We need a big six-axis industrial robot arm, on its own pedestal and with a gripper, for firms that make door and window frames. They run the cells themselves with their own fitters, and every repair comes out of their pocket. A knocked, worn or leaking part has to be replaceable on site with hand tools and a hoist. We expect to sell 1,200 a year.

It has to carry 155 kg, gripper included, with 2.85 m from the turning axis to the wrist centre. The work is 1.80 to 1.90 m long, at least 1.05 m wide and weighs up to 60 kg. It must not drop if the air or the current fails, and someone has to be able to free a stuck arm by hand. The arm should turn at least 150 degrees each way. We need 100 degrees/s on the three main axes and 135 on the wrist axes, or the cells miss their cycle. Their fixtures fix the robot's feet at 800 mm above the floor. Its footprint on the floor has to stay within 1.3 x 1.1 m, and the whole lot under 2,600 kg for the customers' lifting gear. The tool face is ISO 9409-1 with the 160 mm circle, as they own other tools. The halls are dusty. A cabinet with drives and safety circuits is already there and gives 400 V motor power, 24 V and a 30 V AS-i bus; air comes at 6 bar.

I'd like the made cost under 30,000 euros without the cabinet. We have turning, milling, grinding, gear hobbing, sheet metal, welding and painting in house. Around us are plastics moulders, forges, iron and aluminium foundries, die casters, spring makers, heat treaters, board assemblers, rubber shops and the usual catalogue suppliers.

The designer's answer:

## What the load does to each axis

The wrist centre lies 1,125 mm (lower arm), then 200 mm up and 1,392.5 mm along the forearm. With the shoulder 320 mm ahead of axis 1 and the lower arm leaning 85°, reach is 320 + 1,121 + 1,407 = 2,848 mm.

- **Axis 2:** payload at the flange gives 155 x 9.81 x 2.73 m = 4.15 kN m. The arm's own weight adds an estimated 7.5 kN m.
- **Axis 3:** the payload gives 155 x 9.81 x 1.61 = 2.4 kN m at the flange. Gripper and work together centre about 0.2 m further out; with that and the forearm it is about 4.5 kN m, an estimate.
- **Axes 4 and 5:** the gripper's pads lie 0.54 m from axis 5. All 155 kg there would give 0.82 kN m.
- **Axis 1:** lifts nothing. Bringing the payload alone to 110°/s in one second takes 155 x 3.05² x 1.92 = 2.8 kN m.

## Holding up the arm

| Option for axis 2 | At this load | Verdict |
|---|---|---|
| Larger drive alone | must hold about 12 kN m all day | twice the reducer and motor |
| Counterweight | 6,600 / 9.81 / 0.6 m = 1,120 kg | breaks the 2,600 kg limit |
| Gas cylinder | compact | loses pressure; the customer must recharge it |
| Steel springs in a barrel | up to 6.6 kN m | chosen |

Three nested springs pull on a 225 mm crank. They give 15 kN upright and 30 kN at 85°, where the lever is 219 mm: 30 x 0.219 = 6.6 kN m. The outer spring then carries 8 x 15,000 x 279 / (π x 25³) x 1.12 = 760 MPa. That calls for hot-coiled 51CrV4, shot-peened and preset. Each full stroke swings it between 370 and 760 MPa; its fatigue life isn't shown and must be worked out to EN 13906-1.

## Drives

Three motor sizes serve six axes, which keeps cost and the customer's spares down.

| Axis | Motor at stall, ratio | Rated / peak, N m | Top speed | Motor then turns |
|---|---|---|---|---|
| 1 | 35 N m, 191 | 4,000 / 10,000 | 110°/s | 3,510 rpm |
| 2 | 35 N m, 204 | 5,700 / 15,000 | 110°/s | 3,740 rpm |
| 3 | 35 N m, 193 | 4,900 / 12,000 | 110°/s | 3,540 rpm |
| 4 | 16 N m, 65 | 980 / 2,400 | 190°/s | 2,060 rpm |
| 5 | 6.4 N m, 168 | 980 / 2,400 | 150°/s | 4,200 rpm |
| 6 | 6.4 N m, 105 | 412 / 1,000 | 210°/s | 3,680 rpm |

Axes 1, 2, 3 and 6 use bought cycloidal reducers, whose own main bearings carry the next link. At axis 2, 24 M12 screws of class 12.9 hold by friction: 24 x 66 kN x 0.15 x 0.132 m = 31 kN m, twice the peak.

Axes 4 and 5 need a passage for cables or a flat drive in a cheek, so they get spur trains. For axis 5 the alternative is a lengthwise motor with a bevel pair, which must be matched and shimmed. A 195 mm motor lies crosswise between cheek floors 226 mm apart, so plain hobbed gears do. Taper roller pairs carry both axes.

## Links that stay stiff

Aluminium has about 0.4 of iron's stiffness and 0.38 of its weight, so an equally stiff lower arm would save little and cost more. A welded arm needs long seams and stress relief on every piece. At 1,200 a year a pattern pays, so the links are hollow ductile iron castings.

The forearm is a bearing shaft, a tube and an extender, so that the 512 mm shaft is turned and ground alone. At the tube's window the section modulus is about 190 cm³; axis 3's full peak gives 12,000 / 190 = 63 MPa. The frame's upright stands on a box round the harness window; about 80 MPa at axis 1's peak is an estimate.

## Ends of travel

Axis 1 stops on a turned pin under the frame. At peak torque it takes 10,000 / 0.271 = 37 kN. A crash bends the pin, and it is driven out from above. Axes 2 and 3 have urethane pads 3° beyond their ranges: 15,000 / 0.237 / (60 x 50) = 21 MPa on axis 2. A crash at full speed is harder: the payload alone brings 155 x (2.73 x 1.92)² / 2 = 2.1 kJ to axis 2. Pin, pads and cast shoulders must still be sized for such energy.

## Gripping a frame that must not fall

Suction cups find little face on a frame and let go without air. Four fingers on ball guides grip its ends instead. Two 63 mm cylinders pull their jaws onto stop collars with 1,680 N each; two of 50 mm press the work against them with 990 N each. At a friction of 0.5 on both ends that holds 2 x 0.5 x 1,980 = 1,980 N, against 590 N of weight. That leaves (1,980 - 590) / 60 = 23 m/s² for braking; the hardest stop has yet to be compared with it. A spring lock on each rod holds when air or current fails.

## Pieces and processes

| Pieces | Material | Process, and what it asks |
|---|---|---|
| Base, frame, arms, housings, extender | ductile iron | sand cast; 3 mm stock on machined faces |
| Gear, wrist and cable covers, motor cap | aluminium A356 | sand cast; light, as the arm carries them |
| Tube shaft | ductile iron | cast round a core, turned, ground |
| Piston, guide sleeve | ductile iron | turned from cast bar |
| Gears and pinions | 16MnCr5 | hobbed, case-hardened; bores and journals ground, flanks not |
| Pins, trunnion, tool flange, rod | 42CrMo4 | turned; press and running fits ground |
| Balancer springs | 51CrV4 | coiled hot, hardened, ends ground, shot-peened, preset |
| Circuit boards | FR4 | etched, components placed |
| Pedestal | S235 | cut plate, welded; foot lands milled afterwards |
| Boxes, covers, brackets | S235, some S355 | laser-cut, bent |
| Cable guides, liner | acetal | turned or sawn from tube |
| Gaskets | NBR | die-cut |
| Gripper frame, fingers | aluminium 6061-T6 | sawn profile, cut plate |

Bought: motors, reducers, bearings, seals, cylinders, guides, connectors and screws.

## Getting cables across six axes

The harness rises through the hollow of axis 1, 92 mm wide inside its plastic guide, mostly as loose cores: 170° over 0.44 m is 390° a metre. It runs inside the lower arm and through a plastic tube on axis 4. Straight through axis 5's bore, 60 mm long, the cores of motor 6 would twist 130 / 0.06 = 2,170° a metre. They coil round a 62 mm drum instead, and bend rather than twist. The gripper's air hose and bus cable take the same way to the elbow, then follow the forearm on the outside.

## Building and mending it

Base, reducer 1 and frame go on the pedestal first, then the lower arm and the balancer, which is preloaded in a press. The upper arm and wrist are built on benches. Each motor comes off with four screws, those of axes 5 and 6 once a cover is off, and brings its pinion and brake along, so the arm must be propped first. Gearboxes have oil plugs, and axis 1 drains through a hose to the connector box. Six sunk buttons on the frame release the brakes.

## Check against the brief

| Target | Verdict |
|---|---|
| 155 kg | to be tested: axis 3 at about 4.5 of 4.9 kN m, axis 2 just under its 5.7 with the lower arm at 45°, both on estimated weights. The arm's masses and their centres must be worked out first; any excess calls for a lighter arm or larger drives |
| 2.85 m | met to the centimetre: 2,848 mm |
| Work of 60 kg, 1.80 to 1.90 x 1.05 m | size met: the collars stop their jaws 80 mm before the end of the stroke, which takes 1,760 to 1,950 mm; at its end they would take no more than 1,870. Moved out, they take up to 2,060; the pads span 918 mm. Mass: 155 - 87 = 68 kg, with the gripper still to be weighed |
| Held without air or current | rod locks fitted; to be tested |
| Arm freed by hand | partly met: a button for each brake. Without the cabinet's 24 V the brakes would stay shut, so each robot needs a portable 24 V battery of 2 Ah with a 4 A fuse. It is plugged in at the base in place of the signal cable and feeds the buttons, even at the full 4 A for 2 / 4 = half an hour. The model still lacks this loose battery, which must be added, and the push that turns each released axis through its gears has to be calculated. Axes 2 to 5 can sink when released, so arm and gripper must be slung from a hoist first |
| 150° each way | met: 170° |
| 100 and 135°/s | met by motor speed and ratio: 110, and at least 150 |
| Feet at 800 mm, plate 1.3 x 1.1 m | met: 800; 1.16 x 1.00 m |
| 2,600 kg | budget 1,260 + 720 + 87 = 2,067 kg; piece by piece nearer 2,300; to be weighed |
| ISO 9409-1, 160 circle | met: eleven M12 and a 12 mm dowel hole on 160 mm, round a 100 mm recess |
| Existing cabinet, air at 6 bar | voltages and pressure fit; the buyer must confirm that the drives give 14 A, 42 A at peak, and read the resolver board over RS-485 |
| Dust | gaskets, grommets and seals fitted; to be tested |
| On-site repair | partly missed: motors, stop pin and pads are renewed on site; the balancer's springs and the shrunk-on gears need a workshop press. They must be exchanged on site in whole units, which makes dearer spares: the balancer, axis 5's geared shafts, and the upper arm with axis 4's gears and front seal. About 15 kN of spring lies behind the balancer's rear plate, so six of its twelve screws have their sockets hammered full of aluminium: no key turns them, and only the workshop drills them open, under its press. Whether the customers will pay for such units is still to be asked |
| 30,000 euros | not costed, which needs suppliers' quotes before release; served by shared motors, iron castings and unground flanks |

Still open:

- Unground flanks leave about 4 minutes of arc of play on axis 4 and 8 on axis 5; the latter alone is about 2.5 mm at the end of the work. The buyer must say whether the fixtures allow it; if not, the flanks are ground.
- Axes 4 to 6 have no pads. On axis 5 the gripper can meet the wrist or the forearm from about 100° on, so with this gripper the controller's limit must be set to 90° each way; the model still has 130°.
- The coil at axis 5 needs a life test. The outside hose bends tightly near the ends of axes 5 and 6: its radius there must be checked against the hose maker's least, and the hose rerouted or the range cut if it falls short.
- Several iron castings have heavy places that the first pours must prove sound.

design.py (build123d, millimetres) builds the pieces and their assembly, and ends with product, the parts list, where each made piece names the folder of its shop programs. Its other words: bodies: what moves as one, the first standing still; joins: how the copies of a body hold; joints: a tree, each at 0 in the pose drawn; flexible: thin and springy; stops: copies that meet at the end of a range; loops: pins that close a linkage; couples: gears, screws, belts and cables; springs: their two ends; order: each copy with the way it comes from, and how far; show: about six seconds of the product at work; stands: false if it is held, hung or bolted down; mounted: what a wall, door or bench holds; yearly: how many are made in a year; spec: the ratings, loads, sizes and flows of such a product; drives: what moves each axis; tools: tool points with their payload; unit: two parts of one bought reducer or screw; harnesses: wires and cables with their ends, holds and runs, cut to length. Part 1 of 6:

FILE: design.py
"""Six-axis industrial robot, 155 kg at 2.85 m, on its pedestal."""
import functools
import math
from typing import NamedTuple

from build123d import *


# ---------------------------------------------------------------- axes
SHOULDER = (320, 780)  # axis 2, ahead of axis 1 and above the base's feet
LOWER_ARM, ELBOW_RISE, FOREARM, HAND = 1125, 200, 1392.5, 200
POSE = {1: 8, 2: 55, 3: 2.5, 4: 0, 5: -57.5, 6: 0}
RANGE = {1: (-170, 170), 2: (-65, 85), 3: (-180, 70), 4: (-300, 300), 5: (-130, 130), 6: (-360, 360)}

# ---------------------------------------------------------------- shop sizes
STOCK = 3  # on cast faces that are machined
PRESS, SLIP, PILOT_PLAY, KEY_ROOM, LEAD_IN, SPOT_FACE = 0.03, 0.05, 0.15, 0.3, 0.8, 1.5
CAST_ROOM = 2  # between a machined face and a cast one that moves past it
DRILL_POINT, OFF_PITCH = 140, 6
BACKLASH = 0.05  # in modules: room for hardening and for the error of the centres
END_FLOAT = 0.4  # of a shaft between two roller bearings with ribs
SLOT_ROOM = 1  # each way, for a dowel along its slot
PITCH = {3: 0.5, 4: 0.7, 5: 0.8, 6: 1, 8: 1.25, 10: 1.5, 12: 1.75, 14: 1.5, 16: 2, 20: 1.5, 24: 3}  # M14 and M20 are the fine threads of the screw plugs
TAP_DRILL = {3: 2.5, 4: 3.3, 5: 4.2, 6: 5, 8: 6.8, 10: 8.5, 12: 10.2, 14: 12.5, 16: 14, 20: 18.5, 24: 21}
REAM_DRILL = {6: 5.9, 8: 7.8, 12: 11.8, 20: 19.5}
CLEARANCE = {3: 3.4, 4: 4.5, 5: 5.5, 6: 6.6, 8: 9, 10: 11, 12: 13.5, 16: 17.5}
HEAD = {3: 5.5, 4: 7, 5: 8.5, 6: 10, 8: 13, 10: 16, 12: 18, 16: 24}  # ISO 4762
SUNK_HEAD, SUNK_KEY, SUNK_BY = 6.72, 2, 0.09  # ISO 10642 M3, and how far it lies under the face
HEX_KEY = {3: 2.5, 4: 3, 5: 4, 6: 5, 8: 6, 10: 8, 12: 10, 16: 14}
CLINCH, CLINCH_SHANK = {4: (5.4, 7.9, 2), 6: (8.7, 11, 4)}, 0.9  # hole, diameter and height of a clinch nut
SHEET, THICK_SHEET, BOARD_THICK = 3.04, 4.76, 1.6
WIDE_BEND = 1.5  # inside radius in thicknesses, for S355
CENTRE = [(0, 0)]


# ---------------------------------------------------------------- planes, patterns and machined features
def up(z, x=0, y=0): return Plane((x, y, z), (1, 0, 0), (0, 0, 1))
def down(z, x=0, y=0): return Plane((x, y, z), (1, 0, 0), (0, 0, -1))
def right(y, x=0, z=0): return Plane((x, y, z), (1, 0, 0), (0, -1, 0))
def left(y, x=0, z=0): return Plane((x, y, z), (1, 0, 0), (0, 1, 0))
def ahead(x, y=0, z=0): return Plane((x, y, z), (0, 1, 0), (1, 0, 0))
def behind(x, y=0, z=0): return Plane((x, y, z), (0, 1, 0), (-1, 0, 0))


def polar(r, angle, about=(0, 0)):
    return about[0] + r * math.cos(math.radians(angle)), about[1] + r * math.sin(math.radians(angle))


def heading(a, b):
    return math.degrees(math.atan2(b[1] - a[1], b[0] - a[0]))


def facing(r, angle, y, way, about=(0, 0)):
    """A plane through an axis that lies along y; it looks anticlockwise round that axis (1) or clockwise (-1)."""
    (x, z), (u, v) = polar(r, angle, about), polar(1, angle)
    return Plane((x, y, z), (u, 0, v), (-way * v, 0, way * u))


def ring(d, count, first=0):
    return [polar(d / 2, first + 360 * k / count) for k in range(count)]


def clocked(d, count, first=0):
    """A ring of spots whose first stands off its pitch, so that a piece goes on one way only."""
    return [polar(d / 2, first + OFF_PITCH), *ring(d, count, first)[1:]]


def grid(wide, high, about=(0, 0)):
    return sorted({(about[0] + i * wide / 2, about[1] + j * high / 2) for i in (-1, 1) for j in (-1, 1)})


def flipped(spots):
    """The same spots or circles, seen from the other side."""
    return [(u, -v, *rest) for u, v, *rest in reversed(spots)]


def corners(*points):
    """The circles that round an anticlockwise polygon of (u, v, radius); hollow corners get a negative radius."""
    circles = []
    for a, b, c in zip(points[-1:] + points, points, points[1:] + points[:1]):
        turn = (heading(b, c) - heading(a, b) + 180) % 360 - 180
        r = math.copysign(b[2], turn)
        circles.append((*polar(r / math.cos(math.radians(turn / 2)), heading(a, b) + 90 + turn / 2, b), r))
    return circles


def oblong(u0, u1, v0, v1, r):
    return corners((u0, v0, r), (u1, v0, r), (u1, v1, r), (u0, v1, r))


def square(side, r):
    return oblong(-side / 2, side / 2, -side / 2, side / 2, r)


def grown(circles, by):
    return [(u, v, r + by) for u, v, r in circles]


def outline(circles):
    """The sketch inside a belt that is laid anticlockwise round circles of (u, v, radius)."""
    if len(circles) == 1:
        return Face(Wire.make_circle(circles[0][2], up(0, *circles[0][:2])))
    pairs = list(zip(circles, circles[1:] + circles[:1]))
    normals = [heading(a, b) - math.degrees(math.acos((a[2] - b[2]) / math.dist(a[:2], b[:2]))) for a, b in pairs]
    edges = []
    for (a, b), before, after in zip(pairs, normals[-1:] + normals, normals):
        sweep = (after - before) % 360 if a[2] > 0 else -((before - after) % 360)
        edges.append(Edge.make_three_point_arc(*(polar(a[2], before + sweep * f, a) for f in (0, 0.5, 1))))
        edges.append(Edge.make_line(polar(a[2], after, a), polar(b[2], after, b)))
    return Face(Wire(edges))


def along(circles, inset, count, first=0.0):
    """Spots at even steps round an outline, counted from the middle of its first arc."""
    rim = outline(grown(circles, -inset)).outer_wire()
    start = rim.edges()[0].length / 2 / rim.length
    return [(round(p.X, 1), round(p.Y, 1)) for p in (rim.position_at((start + (k + first) / count) % 1) for k in range(count))]


def moved(plane, place):
    return Plane(place.location * plane.location)


class Seat(NamedTuple):
    """A round face or bore: its floor, diameter and height, and the opening that is there before it is cut. A fit has a lead-in."""
    plane: Plane
    d: float
    high: float
    core: float = 0
    fit: bool = False
    lead: float = LEAD_IN

    def tools(self):
        r, lead = self.d / 2, self.lead * self.fit
        steps = dict.fromkeys([(0, 0), (r, 0), (r, self.high - lead), (r + lead, self.high), (0, self.high)])
        return [self.plane.location * Solid.revolve(Face(Wire.make_polygon([(r, 0, z) for r, z in steps])), 360, Axis.Z)]


class Groove(Seat):
    """A circlip's groove in a bore of the diameter core."""


class Shoulder(Seat):
    """A flange's back, turned down to a neck of the diameter core."""

    def tools(self):
        return [Solid.extrude(self.plane * Face(Wire.make_circle(self.d / 2), [Wire.make_circle(self.core / 2)]), self.plane.z_dir * self.high)]


class Flat(NamedTuple):
    """A face that is milled inside an outline; a rim is milled only so wide."""
    plane: Plane
    circles: list
    high: float = STOCK + 1
    wide: float = 0

    def tools(self):
        return [Solid.extrude(self.plane * outline(self.circles), self.plane.z_dir * self.high)]


class Holes(NamedTuple):
    """Holes from a plane down: drilled, tapped, reamed or flat-bottomed; mouth is the diameter of a countersink."""
    plane: Plane
    spots: list
    d: float
    depth: float
    kind: str = "drill"
    mouth: float = 0

    @property
    def drill(self):
        """Diameter and full depth of the drilled hole."""
        if self.kind == "tap":
            return TAP_DRILL[self.d], self.depth + 3.5 * PITCH[self.d]
        return (REAM_DRILL[self.d], self.depth + 2) if self.kind == "ream" else (self.d, self.depth)

    def on(self, place):
        return self._replace(plane=moved(self.plane, place))

    def tools(self):
        d, depth = self.drill
        point = 0 if self.kind == "flat" else d / 2 / math.tan(math.radians(DRILL_POINT / 2))
        sink = max(self.mouth - self.d, 0) / 2
        steps = dict.fromkeys([(0, 0), (self.d / 2 + sink, 0), (self.d / 2, sink), (self.d / 2, self.depth), (d / 2, self.depth), (d / 2, depth), (0, depth + point)])
        hole = Solid.revolve(Face(Wire.make_polygon([(r, 0, -z) for r, z in steps])), 360, Axis.Z)
        return [self.plane.location * Pos(*spot) * hole for spot in self.spots]


class Bolts(NamedTuple):
    """A set of cap screws. The plane is the joint face and looks toward the heads; sink is the counterbore's depth."""
    plane: Plane
    spots: list
    d: int
    length: int
    grip: float
    sink: float = 0

    def on(self, place):
        return self._replace(plane=moved(self.plane, place))

    @property
    def tapped(self):
        return Holes(self.plane, self.spots, self.d, math.ceil(self.length - self.grip + 1.5 * PITCH[self.d]), "tap")

    @property
    def clear(self):
        through = Holes(self.plane.offset(self.grip), self.spots, CLEARANCE[self.d], self.grip + 0.5)
        return [Holes(self.plane.offset(self.grip + self.sink), self.spots, HEAD[self.d] + 2, self.sink, "flat"), through] if self.sink else [through]

    @property
    def from_joint(self):
        """The clearance holes, drilled from the joint face."""
        return Holes(Plane(self.plane.origin, self.plane.x_dir, -self.plane.z_dir), flipped(self.spots), CLEARANCE[self.d], self.grip + 0.5)

    @property
    def places(self):
        return [self.plane.location * Pos(*spot, self.grip) for spot in self.spots]


class Gear(NamedTuple):
    """A spur gear."""
    module: float
    teeth: int
    shift: float
    wide: float

    @property
    def thin(self):
        """What comes off each tooth: half the play of its mesh."""
        return BACKLASH * self.module / 2

    @property
    def tip(self):
        return self.module * (self.teeth + 2 + 2 * self.shift)

    @property
    def root(self):
        return self.tip - 4.5 * self.module

    def apart(self, other):
        return self.module * (self.teeth + other.teeth) / 2


class Ring(NamedTuple):
    """A bearing, bush or seal."""
    bore: float
    d: float
    wide: float


class Plug(NamedTuple):
    """A screw plug to DIN 908; its origin lies on the face that it seals."""
    d: int
    long: float
    head: float
    high: float
    key: float

    def hole(self, plane, depth, spots=CENTRE):
        """The spot face that its ring seals on (DIN 3852), and the thread."""
        return [Holes(plane.offset(SPOT_FACE), spots, self.head + 3, SPOT_FACE, "flat"), Holes(plane, spots, self.d, depth, "tap")]


class Key(NamedTuple):
    """A parallel key to DIN 6885 A, and the depth of its seat."""
    wide: float
    high: float
    long: float
    deep: float

    @property
    def circles(self):
        return [(side * (self.long - self.wide) / 2, 0, self.wide / 2) for side in (-1, 1)]

    def seat(self, d, z):
        return Flat(Plane((d / 2 - self.deep, 0, z), (0, 0, 1), (1, 0, 0)), self.circles, self.deep + 0.2)


class Motor(NamedTuple):
    """A servo motor: its flange face is z = 0 and its shaft points to +z; the sockets look toward -x."""
    frame: float
    length: float
    flange: float
    pilot: float
    circle: float
    screw: int
    screw_length: int
    shaft: float
    stub: float
    stem: float
    stem_long: float
    key: Key
    sockets: tuple

    @property
    def bolts(self):
        return Bolts(down(0), ring(self.circle, 4, 45), self.screw, self.screw_length, self.flange)

    @property
    def core(self):
        return self.pilot - 2 * STOCK

    @property
    def keyseat(self):
        """In the stem of a pinion, whose origin lies on the end of the shaft."""
        return self.key.seat(self.stem, -self.stem_long / 2)

    def seat(self, place, wall):
        """The pad, pilot bore and tapped holes that take it."""
        face = moved(down(0), place)
        return [Flat(face, square(self.frame + 18, 27)), Seat(face.offset(-wall - 1), self.pilot, wall + 1, self.core, True), self.bolts.on(place).tapped]


class Reducer(NamedTuple):
    """A cycloidal reducer: the seat of its case is z = 0, and its output face lies at z = face."""
    d: float
    flange: float
    spigot: float
    back: float
    output: float
    face: float
    gears: float
    pinion: float
    case_bolts: Bolts
    output_bolts: Bolts


def gauge_seat(plane):
    """The seat of a calibration pin. Each axis beyond the second has one on either link, and is at its zero when the gauge fits both"""
    return Holes(plane, CENTRE, 6, 8, "ream")


def dowel_seats(hole, slot, d, long):
    """In an underside, for two dowels: a reamed hole, and a slot that points at it and takes up the error of their distance"""
    deep = long / 2 + 1
    return [Holes(down(0), flipped([hole]), d, deep, "ream"), Flat(down(deep, *slot), flipped([(*polar(end, heading(hole, slot)), (d + SLIP) / 2) for end in (-SLOT_ROOM, SLOT_ROOM)]), deep)]


def stepped(*steps, bore=(), edge=0.5, sharp=0):
    """The half section of a turned piece from (diameter, from z, to z) steps outside and inside, its outer corners chamfered but at the diameter sharp."""
    points = [(d / 2, z) for d, *ends in steps for z in ends]
    points += [(d / 2, z) for d, *ends in bore for z in ends][::-1] or [(0, points[-1][1]), (0, points[0][1])]
    section = []
    for a, b, c in zip(points[-1:] + points, points, points[1:] + points[:1]):
        outer = b[0] not in (0, sharp / 2) and (heading(b, c) - heading(a, b)) % 360 < 180 and min(math.dist(a, b), math.dist(b, c)) > 1.5 * edge
        section += [polar(edge, heading(b, a), b), polar(edge, heading(b, c), b)] if outer else [b]
    return [(round(r, 3), round(z, 3)) for r, z in section]


# ---------------------------------------------------------------- motors and reducers
MOTOR_PILOT, MOTOR_SEAL_Z, O_CORD, O_GROOVE = 10, 5, 3, 4
PLUG, SMALL_PLUG = Plug(20, 14, 25, 4, 10), Plug(14, 12, 19, 3, 6)
BIG_KEY, PINION_KEY = Key(8, 7, 32, 4), Key(5, 5, 20, 3)
BIG_MOTOR = Motor(180, 275, 18, 114.3, 200, 12, 40, 42, 30, 24, 40, BIG_KEY, ((-22, -245), (22, -245)))
MID_MOTOR = Motor(130, 260, 14, 110, 145, 8, 25, 28, 20, 14, 25, PINION_KEY, ((-20, -232), (20, -232)))
SMALL_MOTOR = Motor(100, 195, 14, 95, 115, 8, 25, 28, 20, 14, 25, PINION_KEY, ((0, -80), (0, -100)))
REDUCER_1 = Reducer(464, 30, 400, 6, 330, 145, 0, 170, Bolts(up(0), ring(428, 24, 7.5), 12, 50, 30), Bolts(up(145), ring(280, 18), 16, 55, 27, STOCK))
SHOULDER_SPOTS = [polar(132, 60 * group + 10 * k + 10) for group in range(6) for k in range(4)]
REDUCER_2 = Reducer(395, 50, 353, 30, 315, 100, 56, 36, Bolts(up(0), ring(374, 24, 7.5), 12, 70, 50), Bolts(up(100), SHOULDER_SPOTS, 12, 45, 24, 4))
REDUCER_3 = Reducer(325, 40, 284, 25, 253, 90, 48, 32, Bolts(up(0), ring(305, 24, 7.5), 12, 60, 40), Bolts(up(90), ring(200, 24), 12, 45, 24, 3))
REDUCER_6 = Reducer(159, 20, 130, 14, 112, 40, 25, 18, Bolts(up(0), ring(145, 12, 15), 6, 30, 20), Bolts(up(40), ring(78, 12, 15), 8, 16, 7, 9))
HOLLOW, CENTRE_PIPE, CENTRE_PILOT = 100, 110, 124
RATIO = {1: 35, 2: 204, 3: 193, 6: 105}  # of the reducers alone

# ---------------------------------------------------------------- pedestal
PEDESTAL_HIGH = 800
PEDESTAL_TOP = oblong(-640, 520, -500, 500, 60)
TOP_PLATE, FLOOR_PLATE, PEDESTAL_WALL = 31.75, 25.4, 12.7
FOOT_LAND = 2  # the feet stand on lands that are milled this deep after welding
WALL_HIGH = PEDESTAL_HIGH + FOOT_LAND - TOP_PLATE - FLOOR_PLATE
PEDESTAL_MID, PEDESTAL_BODY = -60, (740, 860)
RIB_REACH, RIB_WAIST, RIB_SLOPE, SIDE_RIB = 180, 110, 260, 50
ANCHORS = grid(1020, 640, (PEDESTAL_MID, 0)) + grid(1020, 220, (PEDESTAL_MID, 0))
ANCHOR_HOLE, PEDESTAL_HATCH = 35, 400
JACK_BLOCK = (60, 36, 19.05)
JACK_HOLE = Holes(up(JACK_BLOCK[2]), CENTRE, 16, JACK_BLOCK[2], "tap")

# ---------------------------------------------------------------- base: z = 0 under its feet
BASE_HALF, FOOT_HIGH, FOOT_FROM, BASE_UNDER, BASE_TOP, NECK_TOP = (377, 360), 50, 205, 12, 192, 248
BASE_PLAN = corners(*[(x * i, y * j, 45) for i, j in ((1, 1), (-1, 1), (-1, -1), (1, -1)) for x, y in ((BASE_HALF[0], 265), (280, BASE_HALF[1]))[::i * j]])
BASE_SKIRT = [(0, BASE_UNDER), (398, BASE_UNDER), (396, 80, 30), (381, 130, 10), (318, 143, 8), (309, BASE_TOP, 5), (254, BASE_TOP, 12), (240, 232, 30), (238, NECK_TOP), (0, NECK_TOP)]
FRAME_Z = 280
CARRIER_Z = FRAME_Z - REDUCER_1.face
PLATFORM_Z = CARRIER_Z - REDUCER_1.output_bolts.grip
BASE_HOLLOW = [(0, -10), (302, -10), (298, 124, 15), (272, 132, 10), (269, 176, 10), (242, 176, 10), (239, PLATFORM_Z, 12), (0, PLATFORM_Z)]
BASE_WEB = corners((-350, 40, 6), (-270, 40, 6), (-270, 128, 6), (-318, 136, 14), (-336, BASE_TOP - 4, 6), (-350, BASE_TOP - 4, 6))  # blends the rear block into the skirt
SCALLOPS, SCALLOP_WIDE, SCALLOP_FLOOR = 24, 54, 146
FOOT_SPOTS = [polar(400, 45 + 90 * k + side * 7.5) for k in range(4) for side in (-1, 1)]
FOOT_SEAT, FOOT_BOLT, WASHER = FOOT_HIGH - 2, (24, 80), Ring(25, 44, 4)
FEET, FOOT_PLAN = grid(582, 564), square(200, 30)
BASE_DOWEL, BASE_DOWELS = (20, 40), ring(800, 4, 45)[:2]
PEDESTAL_CUTS = {
    "lands": [Flat(up(0, x, y), FOOT_PLAN, FOOT_LAND) for x, y in FEET],
    "foot bolts": Holes(up(0), FOOT_SPOTS, FOOT_BOLT[0], TOP_PLATE - FOOT_LAND, "tap"),
    "dowels": Holes(up(0), BASE_DOWELS, BASE_DOWEL[0], BASE_DOWEL[1] / 2, "ream"),
    "edge threads": Holes(up(FOOT_LAND), grid(410, 940) + grid(560, 940), 16, TOP_PLATE, "tap"),
}
BOX_REAR, BOX_HALF, BOX_KNEE, BOX_NECK, BOX_LIP, LID_REAR, LID_FRONT = -597, 225, -440, 175, 40, -627, -345
BOX_RIM, RIM_WIDE, GASKET, BOTTOM_END = 6.35, 20, 2, BASE_HALF[0] - 20
BOX_PATH = [(x, side * y) for side in (-1, 1) for x, y in ((-BASE_HALF[0] - SHEET / 2, BOX_NECK - BOX_LIP), (-BASE_HALF[0] - SHEET / 2, BOX_NECK), (BOX_KNEE, BOX_HALF), (BOX_REAR + SHEET / 2, BOX_HALF))[::-side]]
BOX_EDGE = [(BOX_REAR, -BOX_HALF - SHEET / 2, 2 * SHEET), (BOX_KNEE + 1, -BOX_HALF - SHEET / 2, 2 * SHEET), (-BASE_HALF[0], -BOX_NECK - 1, 2 * SHEET)]
BOX_MOUTH = [(BOX_REAR + RIM_WIDE, RIM_WIDE - BOX_HALF, 8), (BOX_KNEE - 6, RIM_WIDE - BOX_HALF, 8), (-410, -BOX_NECK, 8)]
LID_NOTCH = [(LID_FRONT, -BOX_NECK - 4, 8), (LID_FRONT, -45, 8), (-392, -45, 8)]
AXIS_1 = down(FRAME_Z)
BOX_BOLTS = Bolts(behind(-BASE_HALF[0], 0, 102), grid(300, 120), 8, 16, SHEET)
LID_BOLTS = Bolts(up(BASE_TOP), grid(0, 240, (-361, 0)), 8, 20, THICK_SHEET + 0.8 * GASKET)
RIM_BOLTS = Bolts(up(BASE_TOP), grid(0, 240, (BOX_REAR + 11, 0)) + grid(0, 2 * BOX_HALF - 20, (-500, 0)), 6, 16, LID_BOLTS.grip)
BOTTOM_BOLTS = Bolts(down(BASE_UNDER), grid(130, 672) + grid(680, 240), 6, 12, SHEET)
EARTH_SCREW = Bolts(behind(-BASE_HALF[0], -60, 140), CENTRE, 6, 12, 1)  # its seat is left bare of paint
POST_AT, POST_THREAD = up(BASE_TOP, -362), (16, 22)
POST = stepped((POST_THREAD[0], -POST_THREAD[1], -4), (13, -4, 0), (50, 0, 24), (26, 24, 120), edge=1.5)
POST_FLATS = (22, 72, 120)
CABLE_DOOR, REAR_BAY = oblong(-105, 105, -20, 100, 20), corners((-346, -160, 20), (-198, -160, 12), (-264, 0, 200), (-198, 160, 12), (-346, 160, 20))
DRAIN = polar(100, 150)  # the oil port in the carrier of reducer 1
DRAIN_AT, DRAIN_DROP = down(CARRIER_Z, *DRAIN), 50
DRAIN_MOUTH = behind(-28, 0, DRAIN_DROP)
DRAIN_PORT = [Holes(up(REDUCER_1.face), flipped([DRAIN]), SMALL_PLUG.d, 15, "tap"), Holes(up(REDUCER_1.face), flipped([DRAIN]), 10, 58)]
SYNC_AT, SYNC_PLATE = Plane(Rot(0, 0, 197) * ahead(243, 0, 236).location), oblong(-12, 12, -10, 42, 3)
SYNC_BOLTS = Bolts(up(0), grid(12, 0), 4, 10, SHEET)
BASE_CUTS = {
    "feet": [Flat(down(0, x, y), FOOT_PLAN) for x, y in FEET],
    "dowels": dowel_seats(*BASE_DOWELS, *BASE_DOWEL),
    "drain hole": Holes(down(PLATFORM_Z, *DRAIN), CENTRE, 30, CARRIER_Z + 6 - PLATFORM_Z, "flat"),
    "anchor holes": Holes(up(FOOT_SEAT), FOOT_SPOTS, 30, FOOT_SEAT + 1, "flat"),
    "washer seats": Holes(up(FOOT_HIGH), FOOT_SPOTS, 50, FOOT_HIGH - FOOT_SEAT, "flat"),
    "reducer seat": Seat(up(CARRIER_Z), REDUCER_1.output + PILOT_PLAY, 5, 130, True),
    "carrier screws": REDUCER_1.output_bolts.on(AXIS_1).clear,
    "bottom plate screws": BOTTOM_BOLTS.tapped,
    "lid screws": LID_BOLTS.tapped,
    "post thread": Holes(POST_AT, CENTRE, POST_THREAD[0], POST_THREAD[1] + 3, "tap"),
    "box screws": BOX_BOLTS.tapped,
    "earth screw": EARTH_SCREW.tapped,
    "side threads": [SYNC_BOLTS.on(SYNC_AT).tapped, *[Holes(side(y, -364, 128), CENTRE, 6, 10, "tap") for side, y in ((right, -180), (left, 180))]],
}

# ---------------------------------------------------------------- cable brackets: the cable runs along x
TIE_LONG, TIE_FOOT, TIE_LEG, TIE_BAR = 50, 30, 42, 10
TIE_BOLTS = Bolts(up(0), grid(30, 0, (0, 19)), 6, 12, SHEET)
BASE_TIE = up(BASE_UNDER, -330, 30)
DECK_Z = 400
DECK_TIE = Plane((190, -30, DECK_Z), (0, 1, 0), (0, 0, 1))
MAST_AT, MAST_WIDE, MAST_HIGH = Plane((-72, 14, DECK_Z), (0, 1, 0), (0, 0, 1)), 50, 260
MAST_BOLTS = Bolts(up(0), grid(28, 0, (0, 25)), 8, 20, THICK_SHEET)
STAY_AT, STAY_WIDE, STAY_LONG, STAY_LEAN, STAY_SLOT = up(385, -20, -365), 64, 205, 41, (50, 115)
STAY_BOLTS = Bolts(up(0), grid(36, 0, (0, 150)), 8, 20, THICK_SHEET)

# ---------------------------------------------------------------- end stops of axes 2 and 3
# A little beyond each end of the range, a urethane pad is squeezed flat between two cast shoulders; its screws only keep it in place
DAMPER, DAMPER_BOLTS, OVERRUN = (60, 50, 30), Bolts(up(0), grid(32, 0), 6, 16, 5), 3  # radial, axial, thick
STOP_CIRCLE, STOP_Y, STOP_HALF, LUG_HALF = {2: 237, 3: 208}, {2: -62, 3: -176}, 33, 27  # the pads' middle, and half the shoulders' length and width
FRAME_STOPS, ELBOW_STOPS = (-35, 163), (-83, -115)  # the angles of the bare shoulders on the frame and on the lower arm

# ---------------------------------------------------------------- frame: origin on axis 1 under the base's feet
PINION_1, CENTRE_GEAR = Gear(3, 17, 0, 32), Gear(3, 93, 0, 30)
CENTRE_GEAR_Z = FRAME_Z + 8
CENTRE_BOLTS = Bolts(up(0), ring(148, 6), 8, 30, 16)
MOTOR_1 = down(DECK_Z, 0, PINION_1.apart(CENTRE_GEAR))
AXIS_2 = right(0, *SHOULDER)
MOTOR_2 = right(170, *SHOULDER)
TRUNNION, BALANCER_Y, EAR_GAP, EAR_THICK, EAR_R = (-349, 638), -194, 382, 55, 62
EAR_FACES = (right(BALANCER_Y - EAR_GAP / 2 - EAR_THICK, *TRUNNION), left(BALANCER_Y + EAR_GAP / 2 + EAR_THICK, *TRUNNION))
CRADLE_SIDE = corners((-332, 470, 30), (-322, 385, 20), (-222, 288, 20), (30, 288, 9), (-180, 448, 100), (-297, 672, 1), (-405, 612, 1))[:-2] + [(*TRUNNION, EAR_R)]
CRADLE_END = corners((-440, 730, 5), (-440, 448, 15), (-180, 268, 5), (52, 268, 5), (52, 730, 5), (-3, 730, 5), (-3, 480, 60), (-85, 406, 60), (-300, 406, 60), (-385, 495, 60), (-385, 730, 5))
FORK_BOSSES = [(-325, 561), (-272, 561), (-299, 499), (-246, 499)]
TURNTABLE = [(0, FRAME_Z - STOCK), (234, FRAME_Z - STOCK), (238, 290, 10), (266, 335, 10), (266, DECK_Z, 14), (0, DECK_Z)]
DECK_SLOPE = [(-76, DECK_Z), (-76, 450), (-300, 450), (-300, 326)]
DECK_THICK = 26
GEAR_ROOM_1 = [(0, 270), (197, 270), (197, 314, 6), (240, 332, 10), (242, DECK_Z - DECK_THICK, 12), (0, DECK_Z - DECK_THICK)]
EAR_POCKET = [(-325, 580, 26), (-296, 526, 26), (-262, 526, 26), (-292, 580, 26)]
STOP_POSTS = [polar(STOP_CIRCLE[2], angle + way * 6, SHOULDER) for angle, way in zip(FRAME_STOPS, (-1, 1))]
STOP_EDGES = [[polar(STOP_CIRCLE[2] + side * STOP_HALF, angle, SHOULDER) for side in (-1, 1)] for angle in FRAME_STOPS]
UPRIGHT = [(345, 420, 22), (*STOP_POSTS[0], 28), (*SHOULDER, 215), (*STOP_POSTS[1], 28), (-45, 545, -140), (10, 385, 12), (290, 385, 20)]
UPRIGHT_THICK = 62
WINDOW = corners((122, DECK_Z, 24), (325, DECK_Z, 40), (345, 520, 50), (275, 562, 50), (122, 562, 24))
# The upright's foot is a box round the window, with a flange up each edge that ends in a stop, and a gusset to either side of the deck
FOOT_LEFT, FOOT_RIGHT, FOOT_WALL, WINDOW_RIM = 134, -89, 22, (13, 35)
CABLE_PORT, PORT_RIM = (268, 488, 44), (13, 10)
FRONT_FLANGE = corners((322, 380, 5), (352, 380, 5), (364, 408, 30), (*STOP_EDGES[0][1], 6), (*STOP_EDGES[0][0], 6), (446, 552, 150), (332, 414, 30))
REAR_FLANGE = corners((88, 380, 5), (114, 380, 5), (114, 795, 150), (*STOP_EDGES[1][0], 6), (*STOP_EDGES[1][1], 6), (88, 730, 200))
LEFT_GUSSET = corners((40, 380, 5), (232, 380, 5), (232, 412, 12), (FOOT_LEFT, 590, 200), (70, 770, 10), (40, 770, 5))
SWEEP_AT, SWEEP_THICK = Plane(Pos(108, -86) * Rot(0, 0, 210) * right(0).location), 26
SWEEP = corners((0, 360, 5), (245, 360, 5), (245, 388, 5), (24, 412, 120), (6, 600, 5), (-4, 600, 5))
NOSE = [(110, 0, 190), (340, FOOT_RIGHT + 22, 24), (335, FOOT_LEFT - 27, 29), (110, 20, 195)]
GAUGE_PAD = up(1027, 375, 40)
GAUGE_SCREW = Bolts(GAUGE_PAD, CENTRE, 16, 25, 0)  # keeps the calibration tool's thread clean
# The stop pin bears the drive's peak; a crash bends it, and it is driven out from above and renewed
STOP_AT, STOP_SHANK, STOP_BOSS = down(355, 275), (48, 50), 14
STOP_R = (STOP_SHANK[0] + 0.08) / 2
STOP_PIN = [(STOP_R - 1.5, -STOP_SHANK[1]), (STOP_R, 1.5 - STOP_SHANK[1]), (STOP_R, 1), (22, 9), (22, 65), (16, 100), (16, 138), (14, 140), (0, 140), (0, -STOP_SHANK[1])]
PIPE_SEAL = Ring(CENTRE_PIPE, 140, 12)
TRUNNION_D, TRUNNION_CAP, TRUNNION_BUSH = 60, (100, 10), Ring(50, 55, 25)
PIN_HEAD = (76, -TRUNNION_CAP[1], -4)
RECESS_MID, RECESS_SIZE, RECESS_BACK, RECESS_Y, RECESS_WALL = (-208, 495), (196, 224), 64, 190, 16
RECESS_PLAN = oblong(-RECESS_SIZE[0] / 2, RECESS_SIZE[0] / 2, -RECESS_SIZE[1] / 2, RECESS_SIZE[1] / 2, 24)
RECESS_FACE = left(RECESS_Y, *RECESS_MID)
RECESS_BOLTS = Bolts(up(0), grid(180, 150) + grid(0, 208), 6, 16, SHEET + 0.8 * GASKET)
# A plate squeezes the entry grommet onto a raised pad. Each cable has a tight way of its own, above its socket on the board
ENTRY_AT, ENTRY_PLAN, ENTRY_PLATE = up(RECESS_MID[1] + RECESS_SIZE[1] / 2 + 4, RECESS_MID[0], 82), oblong(-70, 70, -10, 10, 8), oblong(-78, 78, -25, 25, 10)
ENTRY_FLANGE, ENTRY_DEEP, ENTRY_PITCH, ENTRY_GRIP = 3, 16, 17.5, 0.5
ENTRY_BOLTS = Bolts(up(0), grid(84, 34), 5, 16, THICK_SHEET + 0.8 * ENTRY_FLANGE)
RESOLVER_CABLE, SUPPLY_CABLE, DATA_CABLE = 6.2, 7.6, 4.6
ENTRY_CABLES = {**{f"axis {k}": RESOLVER_CABLE for k in (1, 2, 3)}, "supply": SUPPLY_CABLE, "data": DATA_CABLE, **{f"axis {k}": RESOLVER_CABLE for k in (4, 5, 6)}}
ENTRY_X = {name: ENTRY_PITCH * (k - (len(ENTRY_CABLES) - 1) / 2) for k, name in enumerate(ENTRY_CABLES)}  # along the board
BOARD_SIZE, BOARD_SPACER = (146, 96), 12
BOARD_AT = Plane((RECESS_MID[0], RECESS_BACK + BOARD_SPACER, 482), (-1, 0, 0), (0, 1, 0))
BOARD_BOLTS = Bolts(up(-BOARD_SPACER), grid(136, 62, (0, -11)), 3, 20, BOARD_SPACER + BOARD_THICK)
BOARD_PEGS = [spot for name, x in ENTRY_X.items() for spot in grid(4.7 * name.startswith("axis"), 0, (x, 43.4))]  # Micro-Fit 3.0 headers
OIL_1, OIL_2 = up(DECK_Z - SPOT_FACE, 152, 162), [left(142, *polar(163, angle, SHOULDER)) for angle in (90, 270)]
OIL_LEVEL = right(-260, 0, 315)
FRAME_CUTS = {
    "reducer 1 face": Seat(AXIS_1, 480, STOCK, 394),
    "reducer 1 pilot": Seat(AXIS_1.offset(-REDUCER_1.back - 1), REDUCER_1.spigot + PILOT_PLAY, REDUCER_1.back + 1, 394, True),
    "reducer 1 screws": REDUCER_1.case_bolts.on(AXIS_1).tapped,
    "stop pin seat": Seat(STOP_AT.offset(-STOP_SHANK[1]), *STOP_SHANK, 0, True, 0),
    "drift hole": Holes(up(DECK_Z + STOP_BOSS, STOP_AT.origin.X), CENTRE, 16, STOP_BOSS),
    "motor 1 seat": BIG_MOTOR.seat(MOTOR_1, 20),
    "pipe seal seat": Seat(down(DECK_Z - DECK_THICK + PIPE_SEAL.wide), PIPE_SEAL.d, PIPE_SEAL.wide, 124, True),
    "bracket screws": [MAST_BOLTS.on(MAST_AT).tapped, STAY_BOLTS.on(STAY_AT).tapped, TIE_BOLTS.on(DECK_TIE).tapped],
    "calibration thread": GAUGE_SCREW.tapped,
    "oil plugs": [PLUG.hole(OIL_1, DECK_THICK), *[PLUG.hole(place, 50) for place in OIL_2], SMALL_PLUG.hole(OIL_LEVEL, 16), Holes(OIL_LEVEL, CENTRE, 8, 66)],
    "reducer 2 face": Seat(AXIS_2, 404, STOCK, 346),
    "reducer 2 pilot": Seat(AXIS_2.offset(-REDUCER_2.back - 1), REDUCER_2.spigot + PILOT_PLAY, REDUCER_2.back + 1, 346, True),
    "reducer 2 screws": REDUCER_2.case_bolts.on(AXIS_2).tapped,
    "fork lift threads": Holes(right(EAR_FACES[0].origin.Y - 5), FORK_BOSSES, 12, 24, "tap"),
    "motor 2 seat": BIG_MOTOR.seat(MOTOR_2, 20),
    "cap seats": [Seat(face.offset(-TRUNNION_CAP[1]), TRUNNION_CAP[0], TRUNNION_CAP[1], TRUNNION_D - 2 * STOCK) for face in EAR_FACES],
    "trunnion bores": [Seat(face.offset(-EAR_THICK - 1), TRUNNION_D, EAR_THICK + 1 - TRUNNION_CAP[1], TRUNNION_D - 2 * STOCK, True) for face in EAR_FACES],
    "recess rim": Flat(RECESS_FACE, grown(RECESS_PLAN, 16), wide=50),
    "entry pad": Flat(ENTRY_AT, [(side * 76, 0, 28) for side in (-1, 1)]),
    "entry screws": ENTRY_BOLTS.on(ENTRY_AT).tapped,
    "recess screws": [RECESS_BOLTS.on(RECESS_FACE).tapped, BOARD_BOLTS.on(BOARD_AT).tapped],
}

# ---------------------------------------------------------------- balancer: origin between its trunnions, z along the rod, x down
CRANK, CRANK_ANGLE = 225, heading(SHOULDER, TRUNNION)
EYE = polar(CRANK, CRANK_ANGLE)
EYE_POSED = polar(CRANK, CRANK_ANGLE - POSE[2], SHOULDER)
EYE_HOME = math.dist(SHOULDER, TRUNNION) - CRANK
DRAWN_OUT = math.dist(EYE_POSED, TRUNNION) - EYE_HOME
BARREL_D, BARREL_BORE, BARREL_REAR, BARREL_WALL, BARREL_FRONT, BARREL_NOSE, BARREL_FLANGE = 336, 316, -158, 335, 355, 378, 386
BARREL_HALF, GUIDE_PILOT, ROD_D, LIFT_EYE = EAR_GAP / 2 - CAST_ROOM, 100, 50, (-182, 88)
REAR_PLATE, REAR_HOLE = 9.53, 120
REAR_BOLTS = Bolts(up(0), [polar(175, 60 * k + side * 11) for k in range(6) for side in (-1, 1)], 10, 30, REAR_PLATE)
CAP_BOLTS = Bolts(up(0), ring(166, 6, 30), 8, 16, 7)
REAR_CAP = [(56, 0), (94.5, 0), (95, 0.5), (95, CAP_BOLTS.grip - 0.5), (94.5, CAP_BOLTS.grip), (71, CAP_BOLTS.grip), (56, 22), (7, 22), (7, 16), (42, 16)]
GUIDE_BOLTS = Bolts(up(0), ring(126, 6), 8, 25, 8)
WIPER, WIPER_Z = Ring(ROD_D, 65, 8), -14  # it lies deep in the guide, where the rod is still whole when the arm stands upright
GUIDE = stepped((70, -150, BARREL_WALL - BARREL_NOSE), (GUIDE_PILOT - SLIP, BARREL_WALL - BARREL_NOSE, 0), (148, 0, 8), bore=[(ROD_D, -150, WIPER_Z), (WIPER.d, WIPER_Z, 8)], edge=1)
ROD_LONG, PISTON_THICK, ROD_SOCKET, EYE_NECK, ROD_THREAD = 512, 22, 14, 78, (24, 30)
PISTON_HOME = EYE_HOME - EYE_NECK - ROD_LONG - PISTON_THICK
# The springs pull 15 to 30 kN together, and are wound to right and left in turn. They are coiled hot from peeled 51CrV4 bar, hardened, ground, shot-peened and preset.
# Their corrected shear stress runs from 370 MPa upright to 635 at 65 degrees and 760 at the full stroke, where the coils still keep the gaps of EN 13906-1.
OUTER_SPRING, INNER_SPRING, CORE_SPRING = (304, 25, 5.5, 690), (244, 20, 7.25, 710), (194, 16, 9.25, 705)  # diameter, wire, active coils, free length
SPRING_BAR = "51CrV4, 1500 MPa"
CORE_SEAT = 7  # the step that centres the inner spring and seats the core spring
SPRING_FITTED = BARREL_WALL - PISTON_HOME - PISTON_THICK - DRAWN_OUT
SPRING_PILOTS = [(d - 2 * wire - 2, PISTON_THICK + low, PISTON_THICK + high) for (d, wire, *_), low, high in ((INNER_SPRING, 0, CORE_SEAT), (CORE_SPRING, CORE_SEAT, ROD_SOCKET))]
PISTON = stepped((BARREL_BORE - 8, 0, PISTON_THICK), *SPRING_PILOTS, bore=[(10, 0, PISTON_THICK), (ROD_D, PISTON_THICK, PISTON_THICK + ROD_SOCKET)], edge=1)
PISTON_BOLTS = Bolts(down(PISTON_THICK), ring(30, 4, 45), 10, 40, PISTON_THICK)
ROD = stepped((ROD_D - 0.08, 0, ROD_LONG), (19.5, ROD_LONG, ROD_LONG + 6), (ROD_THREAD[0], ROD_LONG + 6, ROD_LONG + ROD_THREAD[1]), edge=1.5)
EYE_R, EYE_WIDE, EYE_BEARING, EYE_CIRCLIP = 53, 56, Ring(40, 80, 28), Ring(71, 83.5, 2.5)
EYE_CUTS = {
    "bearing seat": Seat(right(EYE_BEARING.wide / 2), EYE_BEARING.d - PRESS, (EYE_WIDE + EYE_BEARING.wide) / 2, 72, True),
    "circlip groove": Groove(right(-EYE_BEARING.wide / 2), EYE_CIRCLIP.d, 2.65, EYE_BEARING.d),  # DIN 472
    "neck face": Seat(down(-EYE_NECK), 90, STOCK),
    "rod thread": Holes(down(-EYE_NECK), CENTRE, ROD_THREAD[0], EYE_NECK - 34, "tap"),
}
BARREL_BOSSES = (right(-BARREL_HALF), left(BARREL_HALF))
BARREL_CUTS = {
    "rear face": Seat(down(BARREL_REAR), BARREL_FLANGE + 4, STOCK, BARREL_BORE),
    "nose face": Seat(up(BARREL_NOSE), 220, STOCK, GUIDE_PILOT - 2 * STOCK),
    "guide seat": Seat(up(BARREL_WALL - 1), GUIDE_PILOT, BARREL_NOSE - BARREL_WALL + 1, GUIDE_PILOT - 2 * STOCK, True),
    "boss faces": [Seat(face, 104, STOCK, 40) for face in BARREL_BOSSES],
    "bush seats": [Seat(face.offset(-TRUNNION_BUSH.wide), TRUNNION_BUSH.d - PRESS, TRUNNION_BUSH.wide, 40, True) for face in BARREL_BOSSES],
    "plate screws": REAR_BOLTS.on(down(BARREL_REAR)).tapped,
    "guide screws": GUIDE_BOLTS.on(up(BARREL_NOSE)).tapped,
}

# ---------------------------------------------------------------- lower arm: origin on axis 2, z toward axis 3
ARM_INNER, ARM_ELBOW, ARM_OUTER, ARM_PARTING, ARM_WALL = -95, -230, -335, -245, 14
ARM_SIDE = [(0, 0, 185), (-170, 215, 400), (-1297, 570, 1510), (8, LOWER_ARM - 2, 146), (-414, 880, -300), (-480, 385, -400)]
ARM_FACE = [(0, 0, 168), (-218, 215, 400), (-1347, 570, 1510), (0, LOWER_ARM, 128), (-320, 830, -300), (-290, 375, -300)]
ARM_FRONT = corners((ARM_INNER, -260, 5), (ARM_INNER, 330, 300), (-165, 740, 600), (ARM_ELBOW, 950, 100), (ARM_ELBOW, 1320, 5), (-380, 1320, 5), (-380, 270, 5), (-170, -260, 5))
SHOULDER_MOUTH, ELBOW_MOUTH, ELBOW_DISC = 308, 230, 160
MOUTH_RIB = [(-5, -97, 6), (54, 74, 6)]
ELBOW_Y = -145
ARM_AXIS_2, ARM_AXIS_3 = right(0), right(ELBOW_Y, 0, LOWER_ARM)
LUG_R, LUG_GAP, LUG_THICK = 55, 62, 41
LUG_FACE = right(BALANCER_Y - LUG_GAP / 2 - LUG_THICK, *EYE)
SHAFT_STEP = LUG_THICK + (LUG_GAP - EYE_BEARING.wide) / 2
EYE_JOURNAL, SHAFT_END, LUG_PAD = EYE_BEARING.bore + 0.02, 38, 1.5
SPACER_LONG = (LUG_GAP - EYE_BEARING.wide) / 2 - LUG_PAD
EYE_SPACER = stepped((48, 0, 3), (68, 3, 9), (50, 9, SPACER_LONG), bore=[(SHAFT_END + 0.2, 0, SPACER_LONG)])  # backs the inner ring while the shaft goes in
SPACER_AT = LUG_FACE.offset(LUG_PAD - LUG_THICK - LUG_GAP)
FRONT_SHAFT = stepped((SHAFT_END - SLIP, -2 * LUG_THICK - LUG_GAP + 4, -SHAFT_STEP - EYE_BEARING.wide + 1), (EYE_JOURNAL, -SHAFT_STEP - EYE_BEARING.wide + 1, -SHAFT_STEP), (48 - SLIP, -SHAFT_STEP, 0), (76, 0, 6), edge=0.6)
SHAFT_BOLTS = Bolts(up(0), ring(62, 3, 80), 5, 12, 2, 4)
PULLER, PIN_PULLER = Holes(up(6), CENTRE, PLUG.d, 40, "tap"), Holes(up(PIN_HEAD[2]), CENTRE, 16, 30, "tap")  # threads to draw the front shaft and the trunnion pins
BRACKET_SINK = 7
ARM_TIES = [Plane((x + way * TIE_BOLTS.spots[0][1], ARM_OUTER + ARM_WALL, z), (0, 0, -way), (0, 1, 0)) for x, z, way in ((122, 254, -1), (107, 935, -1), (36, 280, -1), (14, 912, -1))]
ARM_TIE_BOLTS = Bolts(down(0), flipped(TIE_BOLTS.spots), 6, 16, ARM_WALL - BRACKET_SINK)
CLAMPING_PAD = right(-284, -104, 995)
DRESS_PADS = [[(41, 425), (63, 423)], [(48, 906), (82, 905)], [(126, 632)]]
ARM_DAMPERS = [facing(STOP_CIRCLE[2], angle + end - way * OVERRUN, STOP_Y[2], way).offset(-DAMPER[2]) for angle, end, way in zip(FRAME_STOPS, RANGE[2][::-1], (-1, 1))]
ARM_LUG = (ARM_DAMPERS[0].origin + ARM_DAMPERS[1].origin) / 2
ELBOW_LUG = [facing(STOP_CIRCLE[3], angle, STOP_Y[3], way, (0, LOWER_ARM)) for angle, way in zip(ELBOW_STOPS[::-1], (-1, 1))]

ARM_CUTS = {
    "reducer 2 seat": Seat(left(-REDUCER_2.face), REDUCER_2.output + PILOT_PLAY, REDUCER_2.face + ARM_INNER, 0, True),
    "reducer 3 seat": Seat(left(ELBOW_Y - REDUCER_3.face, 0, LOWER_ARM), REDUCER_3.output + PILOT_PLAY, ARM_ELBOW - ELBOW_Y + REDUCER_3.face, 0, True),
    "stop lug": Seat(left(STOP_Y[2] + LUG_HALF, ARM_LUG.X, ARM_LUG.Z), 70, STOCK + 1),
    "damper screws": [DAMPER_BOLTS.on(place).tapped for place in ARM_DAMPERS],
    "inner lug bore": Seat(LUG_FACE.offset(-2 * LUG_THICK - LUG_GAP - 1), SHAFT_END, LUG_THICK + LUG_PAD + 1, 32, True, 0),
    "spacer pad": Holes(SPACER_AT.offset(STOCK), CENTRE, 47.5, STOCK, "flat"),
    "outer lug bore": Seat(LUG_FACE.offset(-LUG_THICK - 1), 48, LUG_THICK + 1, 42, True),
    "shaft screws": SHAFT_BOLTS.on(LUG_FACE).tapped,
    "shoulder screws": REDUCER_2.output_bolts.on(ARM_AXIS_2).clear,
    "elbow screws": REDUCER_3.output_bolts.on(ARM_AXIS_3).clear,
    "bracket screws": [ARM_TIE_BOLTS.on(place).clear for place in ARM_TIES],
    "dress pack threads": [Holes(right(ARM_OUTER - 4), spots, 8, ARM_WALL + 4, "tap") for spots in DRESS_PADS],
    "gauge seats": [gauge_seat(left(ARM_INNER, 80, 270)), gauge_seat(behind(ARM_SIDE[3][0] - ARM_SIDE[3][2], ARM_PARTING, LOWER_ARM))],
}

# ---------------------------------------------------------------- arm housing: origin on axis 4 above axis 3, x along the forearm
HOUSING_R, HOUSING_NOSE, CASE_FRONT, CASE_FLOOR, CASE_RIM, GEAR_COVER_HIGH = 122, 243, -135, -155, -200, 62
AXIS_3 = right(ELBOW_Y, 0, -ELBOW_RISE)
MOTOR_3 = Plane((0, 60, -ELBOW_RISE), (-1, 0, 0), (0, -1, 0))
PINION_4, WHEEL_4 = Gear(1.25, 14, 0.4, 25), Gear(1.25, 116, -0.4, 18)
IDLER_4, TUBE_GEAR = Gear(2.5, 12, 0.4, 39), Gear(2.5, 94, -0.4, 34)
IDLER_AT = polar(IDLER_4.apart(TUBE_GEAR), -22)
MOTOR_4_AT = polar(PINION_4.apart(WHEEL_4), 10, IDLER_AT)
MOTOR_4 = Plane((CASE_FRONT, *MOTOR_4_AT), (0, 0, -1), (-1, 0, 0))
CASE_PLAN = [(0, 0, 145), (105, -130, 60), (190, -130, 60), (200, -35, 88)]
CASE_RIM_WIDE = 22
GEAR_COVER_AT = behind(CASE_RIM)
GEAR_COVER_BOLTS = Bolts(up(0), along(flipped(CASE_PLAN), 10, 12, 0.5), 8, 40, 24)
DOWEL = (8, 20)
GEAR_COVER_DOWELS = along(flipped(CASE_PLAN), 11, 2)
FRONT_BEARING, REAR_BEARING, SHAFT_BEARING = Ring(120, 180, 38), Ring(110, 150, 25), Ring(20, 47, 14)
FRONT_SEAL, REAR_SEAL, LOCK_NUT = Ring(140, 200, 15), Ring(90, 110, 12), Ring(95, 125, 20)
FRONT_BEARING_X, REAR_BEARING_X, TUBE_GEAR_X, TUBE_X = 152, -118, -216, 245
FRONT_SEAL_X, TUBE_FLANGE = 193, 190  # the seal runs behind the shaft's flange, whose screws stay out of the oil
# The nut holds the shrunk gear against a shoulder of the shaft. A ring between gear and rear cone, ground to the gap measured there under load, sets the preload of both bearings
TUBE_GEAR_SEAT, PRELOAD_RING = 100, Ring(REAR_BEARING.bore + 0.2, 124, 7)
GEAR_SHOULDER_X = REAR_BEARING_X - REAR_BEARING.wide - PRELOAD_RING.wide
IDLER_LONG, IDLER_X, RELIEF = 93, -143, 9  # a relief, so much smaller than its bearing, clears the inner ring
IDLER_SEAT = behind(IDLER_X, *IDLER_AT)
TOP_TIE = Plane((205, 10, HOUSING_R + 2), (0, 1, 0), (0, 0, 1))
REAR_TIE = down(-190, -172, 150)
HOUSING_DAMPERS = [facing(STOP_CIRCLE[3], angle + end - way * OVERRUN, STOP_Y[3], way, (0, -ELBOW_RISE)).offset(-DAMPER[2]) for angle, end, way in zip(ELBOW_STOPS, RANGE[3][::-1], (-1, 1))]
STOP_HEEL = corners((0, -50, 4), (72, -50, 4), (72, -36, 6), (34, 28, 16), (0, 28, 4))  # the buttress behind each pad, from the side
OIL_3 = [left(-16, *polar(125, angle, (0, -ELBOW_RISE))) for angle in (0, 270)]
HOUSING_CUTS = {
    "reducer 3 face": Seat(AXIS_3, 344, STOCK, 260),
    "reducer 3 pilot": Seat(AXIS_3.offset(-REDUCER_3.back - 1), REDUCER_3.spigot + PILOT_PLAY, REDUCER_3.back + 1, 260, True),
    "reducer 3 screws": REDUCER_3.case_bolts.on(AXIS_3).tapped,
    "clamping holes": Holes(AXIS_3, REDUCER_3.case_bolts.spots[13::2], TAP_DRILL[REDUCER_3.case_bolts.d], 90),  # drilled on through for the fixture
    "damper screws": [DAMPER_BOLTS.on(place).tapped for place in HOUSING_DAMPERS],
    "motor 3 seat": BIG_MOTOR.seat(MOTOR_3, 25),
    "nose face": Seat(ahead(HOUSING_NOSE), 270, STOCK, 170),
    "seal seat": Seat(ahead(FRONT_SEAL_X), FRONT_SEAL.d, FRONT_SEAL.wide, 174, True),
    "front bearing seat": Seat(ahead(FRONT_BEARING_X), FRONT_BEARING.d - PRESS, FRONT_SEAL_X - FRONT_BEARING_X, 166, True),
    "motor 4 seat": MID_MOTOR.seat(MOTOR_4, CASE_FRONT - CASE_FLOOR),
    "gear case rim": Flat(GEAR_COVER_AT, grown(flipped(CASE_PLAN), 12), wide=50),
    "rear bearing seat": Seat(behind(REAR_BEARING_X), REAR_BEARING.d - PRESS, REAR_BEARING_X - CASE_FLOOR, 136, True),
    "idler bearing seat": Seat(IDLER_SEAT, SHAFT_BEARING.d - PRESS, SHAFT_BEARING.wide, 0, True),
    "idler relief": Holes(IDLER_SEAT, CENTRE, SHAFT_BEARING.d - RELIEF, 1, "flat"),
    "cover screws": GEAR_COVER_BOLTS.on(GEAR_COVER_AT).tapped,
    "cover dowels": Holes(GEAR_COVER_AT, GEAR_COVER_DOWELS, DOWEL[0], DOWEL[1] / 2, "ream"),
    "bracket screws": [TIE_BOLTS.on(TOP_TIE).tapped, TIE_BOLTS.on(REAR_TIE).tapped],
    "oil plugs": [[PLUG.hole(place, 18), Holes(place, CENTRE, 14, 66)] for place in OIL_3],
    "load pad threads": Holes(up(HOUSING_R + 2), grid(190, 76, (10, 18)), 12, 14, "tap"),
    "gauge seats": [gauge_seat(behind(-168, ELBOW_Y + 17, -ELBOW_RISE)), gauge_seat(left(HOUSING_R, 216))],
}
COVER_BEARING_Z = IDLER_LONG + END_FLOAT + CASE_RIM - IDLER_X
COVER_IDLER = flipped([IDLER_AT])[0]
GEAR_COVER_WALL, GEAR_COVER_PLUGS = 12, [(215, 10), (150, 135)]
GEAR_COVER_CUTS = {
    "joint face": Flat(down(0), grown(CASE_PLAN, 12), wide=50),
    "seal seat": Seat(down(GEAR_COVER_HIGH - 8), REAR_SEAL.d, REAR_SEAL.wide, 98, True),
    "idler bearing seat": Seat(down(COVER_BEARING_Z, *COVER_IDLER), SHAFT_BEARING.d - PRESS, SHAFT_BEARING.wide, 0, True),
    "idler relief": Holes(down(COVER_BEARING_Z, *COVER_IDLER), CENTRE, SHAFT_BEARING.d - RELIEF, 1, "flat"),
    "dowels": dowel_seats(*GEAR_COVER_DOWELS, *DOWEL),
    "screws": GEAR_COVER_BOLTS.clear,
    "oil plugs": PLUG.hole(up(GEAR_COVER_HIGH - SPOT_FACE), GEAR_COVER_WALL, GEAR_COVER_PLUGS),
}
SMALL_KEY, TUBE_KEY = Key(6, 6, 14, 3.5), Key(16, 10, 56, 6)  # the wheels and the tube gear are shrunk on, which alone bears the peak torque; their keys only back that up
TUBE_KEY_SEAT = TUBE_KEY.seat(TUBE_GEAR_SEAT, TUBE_GEAR_X + 33)
TUBE_PILOT, TUBE_BORE, TUBE_END = 130, 70, CASE_RIM - GEAR_COVER_HIGH
TUBE_BOLTS = Bolts(down(TUBE_X), ring(164, 12, 15), 10, 40, 22)
# The tube's shaft is bolted on, to fit the lathe
TUBE_SHAFT_STEPS = [(REAR_SEAL.bore, TUBE_END, -238), (LOCK_NUT.bore, -238, TUBE_GEAR_X - 1), (92, TUBE_GEAR_X - 1, TUBE_GEAR_X + 3), (TUBE_GEAR_SEAT + PRESS, TUBE_GEAR_X + 3, GEAR_SHOULDER_X),
                    (REAR_BEARING.bore + PRESS, GEAR_SHOULDER_X, REAR_BEARING_X + 3), (112, REAR_BEARING_X + 3, FRONT_BEARING_X), (FRONT_BEARING.bore + PRESS, FRONT_BEARING_X, FRONT_BEARING_X + FRONT_BEARING.wide),
                    (FRONT_SEAL.bore, FRONT_BEARING_X + FRONT_BEARING.wide, TUBE_X - TUBE_BOLTS.grip), (TUBE_FLANGE, TUBE_X - TUBE_BOLTS.grip, TUBE_X), (TUBE_PILOT - SLIP, TUBE_X, TUBE_X + 5)]
TUBE_SHAFT = stepped(*TUBE_SHAFT_STEPS, bore=[(TUBE_BORE, TUBE_END, TUBE_X + 5)], edge=1)
# The cables of motors 5 and 6 lie in a plastic tube between two bushes
CABLE_TUBE, BUSH_SEAT = (63.5, 3.175), (74, 16)
BUSH_AT = [down(TUBE_END), up(TUBE_X + 5)]
BUSH_SEATS = [Seat(end.offset(-BUSH_SEAT[1] - 1), BUSH_SEAT[0], BUSH_SEAT[1] + 1, TUBE_BORE, True) for end in BUSH_AT]
TUBE_BUSH = stepped((BUSH_SEAT[0] + 0.1, -BUSH_SEAT[1], 0), (84, 0, 6), bore=[(CABLE_TUBE[0] - 0.08, -BUSH_SEAT[1], -4), (56, -4, 6)], edge=2)
CABLE_TUBE_LONG = TUBE_X + 5 - TUBE_END - 10

# ---------------------------------------------------------------- arm tube and extender: origin on the rear face, x forward
EXTENDER, WRIST_LONG, FLANGE_PILOT = 250, 480, 170
TUBE_LONG = FOREARM - WRIST_LONG - EXTENDER - TUBE_X
# The heads stand on the turned backs of the flanges, where no tool reaches to sink them
EXTENDER_BOLTS = Bolts(behind(0), [polar(106, 90 * k + 45 + 13 * i) for k in range(4) for i in (-1, 0, 1)], 10, 50, 28)
WRIST_BOLTS = Bolts(behind(0), [polar(101, 90 * k + 45 + 13 * i) for k in range(4) for i in (-1, 0, 1)], 10, 40, 23)
FLANGE_DOWEL = [(0, 101)]
SPIGOT = [(70, 5), ((FLANGE_PILOT - PILOT_PLAY) / 2 - 1, 5), ((FLANGE_PILOT - PILOT_PLAY) / 2, 4), ((FLANGE_PILOT - PILOT_PLAY) / 2, 0), (121, 0)]
HATCH_AT, HATCH_PLAN = right(-99, 160), [(-78, 0, 20), (-20, -8, 48), (42, -8, 48), (42, 8, 48), (-20, 8, 48)]
HATCH_BOLTS = Bolts(up(0), [(-88, 0), (72, -30), (72, 30)], 5, 12, 3)
HOSE_TIE = up(100, 165, -TIE_BOLTS.spots[0][1])
CONDUIT_BAR, CONDUIT_TIES = (-170, 60, 22, 42), (-100, 42)  # the bar from and to, its lower and upper edge; where the ties go round it
TUBE_CUTS = {
    "rear face": Seat(behind(0), 200, STOCK, 110),
    "rear pilot": Seat(behind(6), TUBE_PILOT, 6, 110, True),
    "front face": Seat(ahead(TUBE_LONG), 244, STOCK, 156),
    "front pilot": Seat(ahead(TUBE_LONG - 6), FLANGE_PILOT, 6, 156, True),
    "shaft screws": TUBE_BOLTS.on(ahead(-TUBE_X)).tapped,
    "flange screws": EXTENDER_BOLTS.on(up(0, TUBE_LONG)).from_joint,
    "flange back": Shoulder(behind(TUBE_LONG - EXTENDER_BOLTS.grip), 244, STOCK, 193),
    "gauge seat": gauge_seat(left(97, 20)),
    "dowel": Holes(ahead(TUBE_LONG), FLANGE_DOWEL, DOWEL[0], DOWEL[1] / 2 + 1, "ream"),
    "hatch screws": HATCH_BOLTS.on(HATCH_AT).tapped,
}
EXTENDER_CUTS = {
    "rear screws": EXTENDER_BOLTS.tapped,
    "rear dowel": Holes(behind(0), flipped(FLANGE_DOWEL), DOWEL[0], DOWEL[1] / 2, "ream"),
    "flange screws": WRIST_BOLTS.on(up(0, EXTENDER)).from_joint,
    "flange back": Shoulder(behind(EXTENDER - WRIST_BOLTS.grip), 244, STOCK, 183),
    "bracket screws": TIE_BOLTS.on(HOSE_TIE).tapped,
    "front dowel": Holes(ahead(EXTENDER), FLANGE_DOWEL, DOWEL[0], DOWEL[1] / 2, "ream"),
}
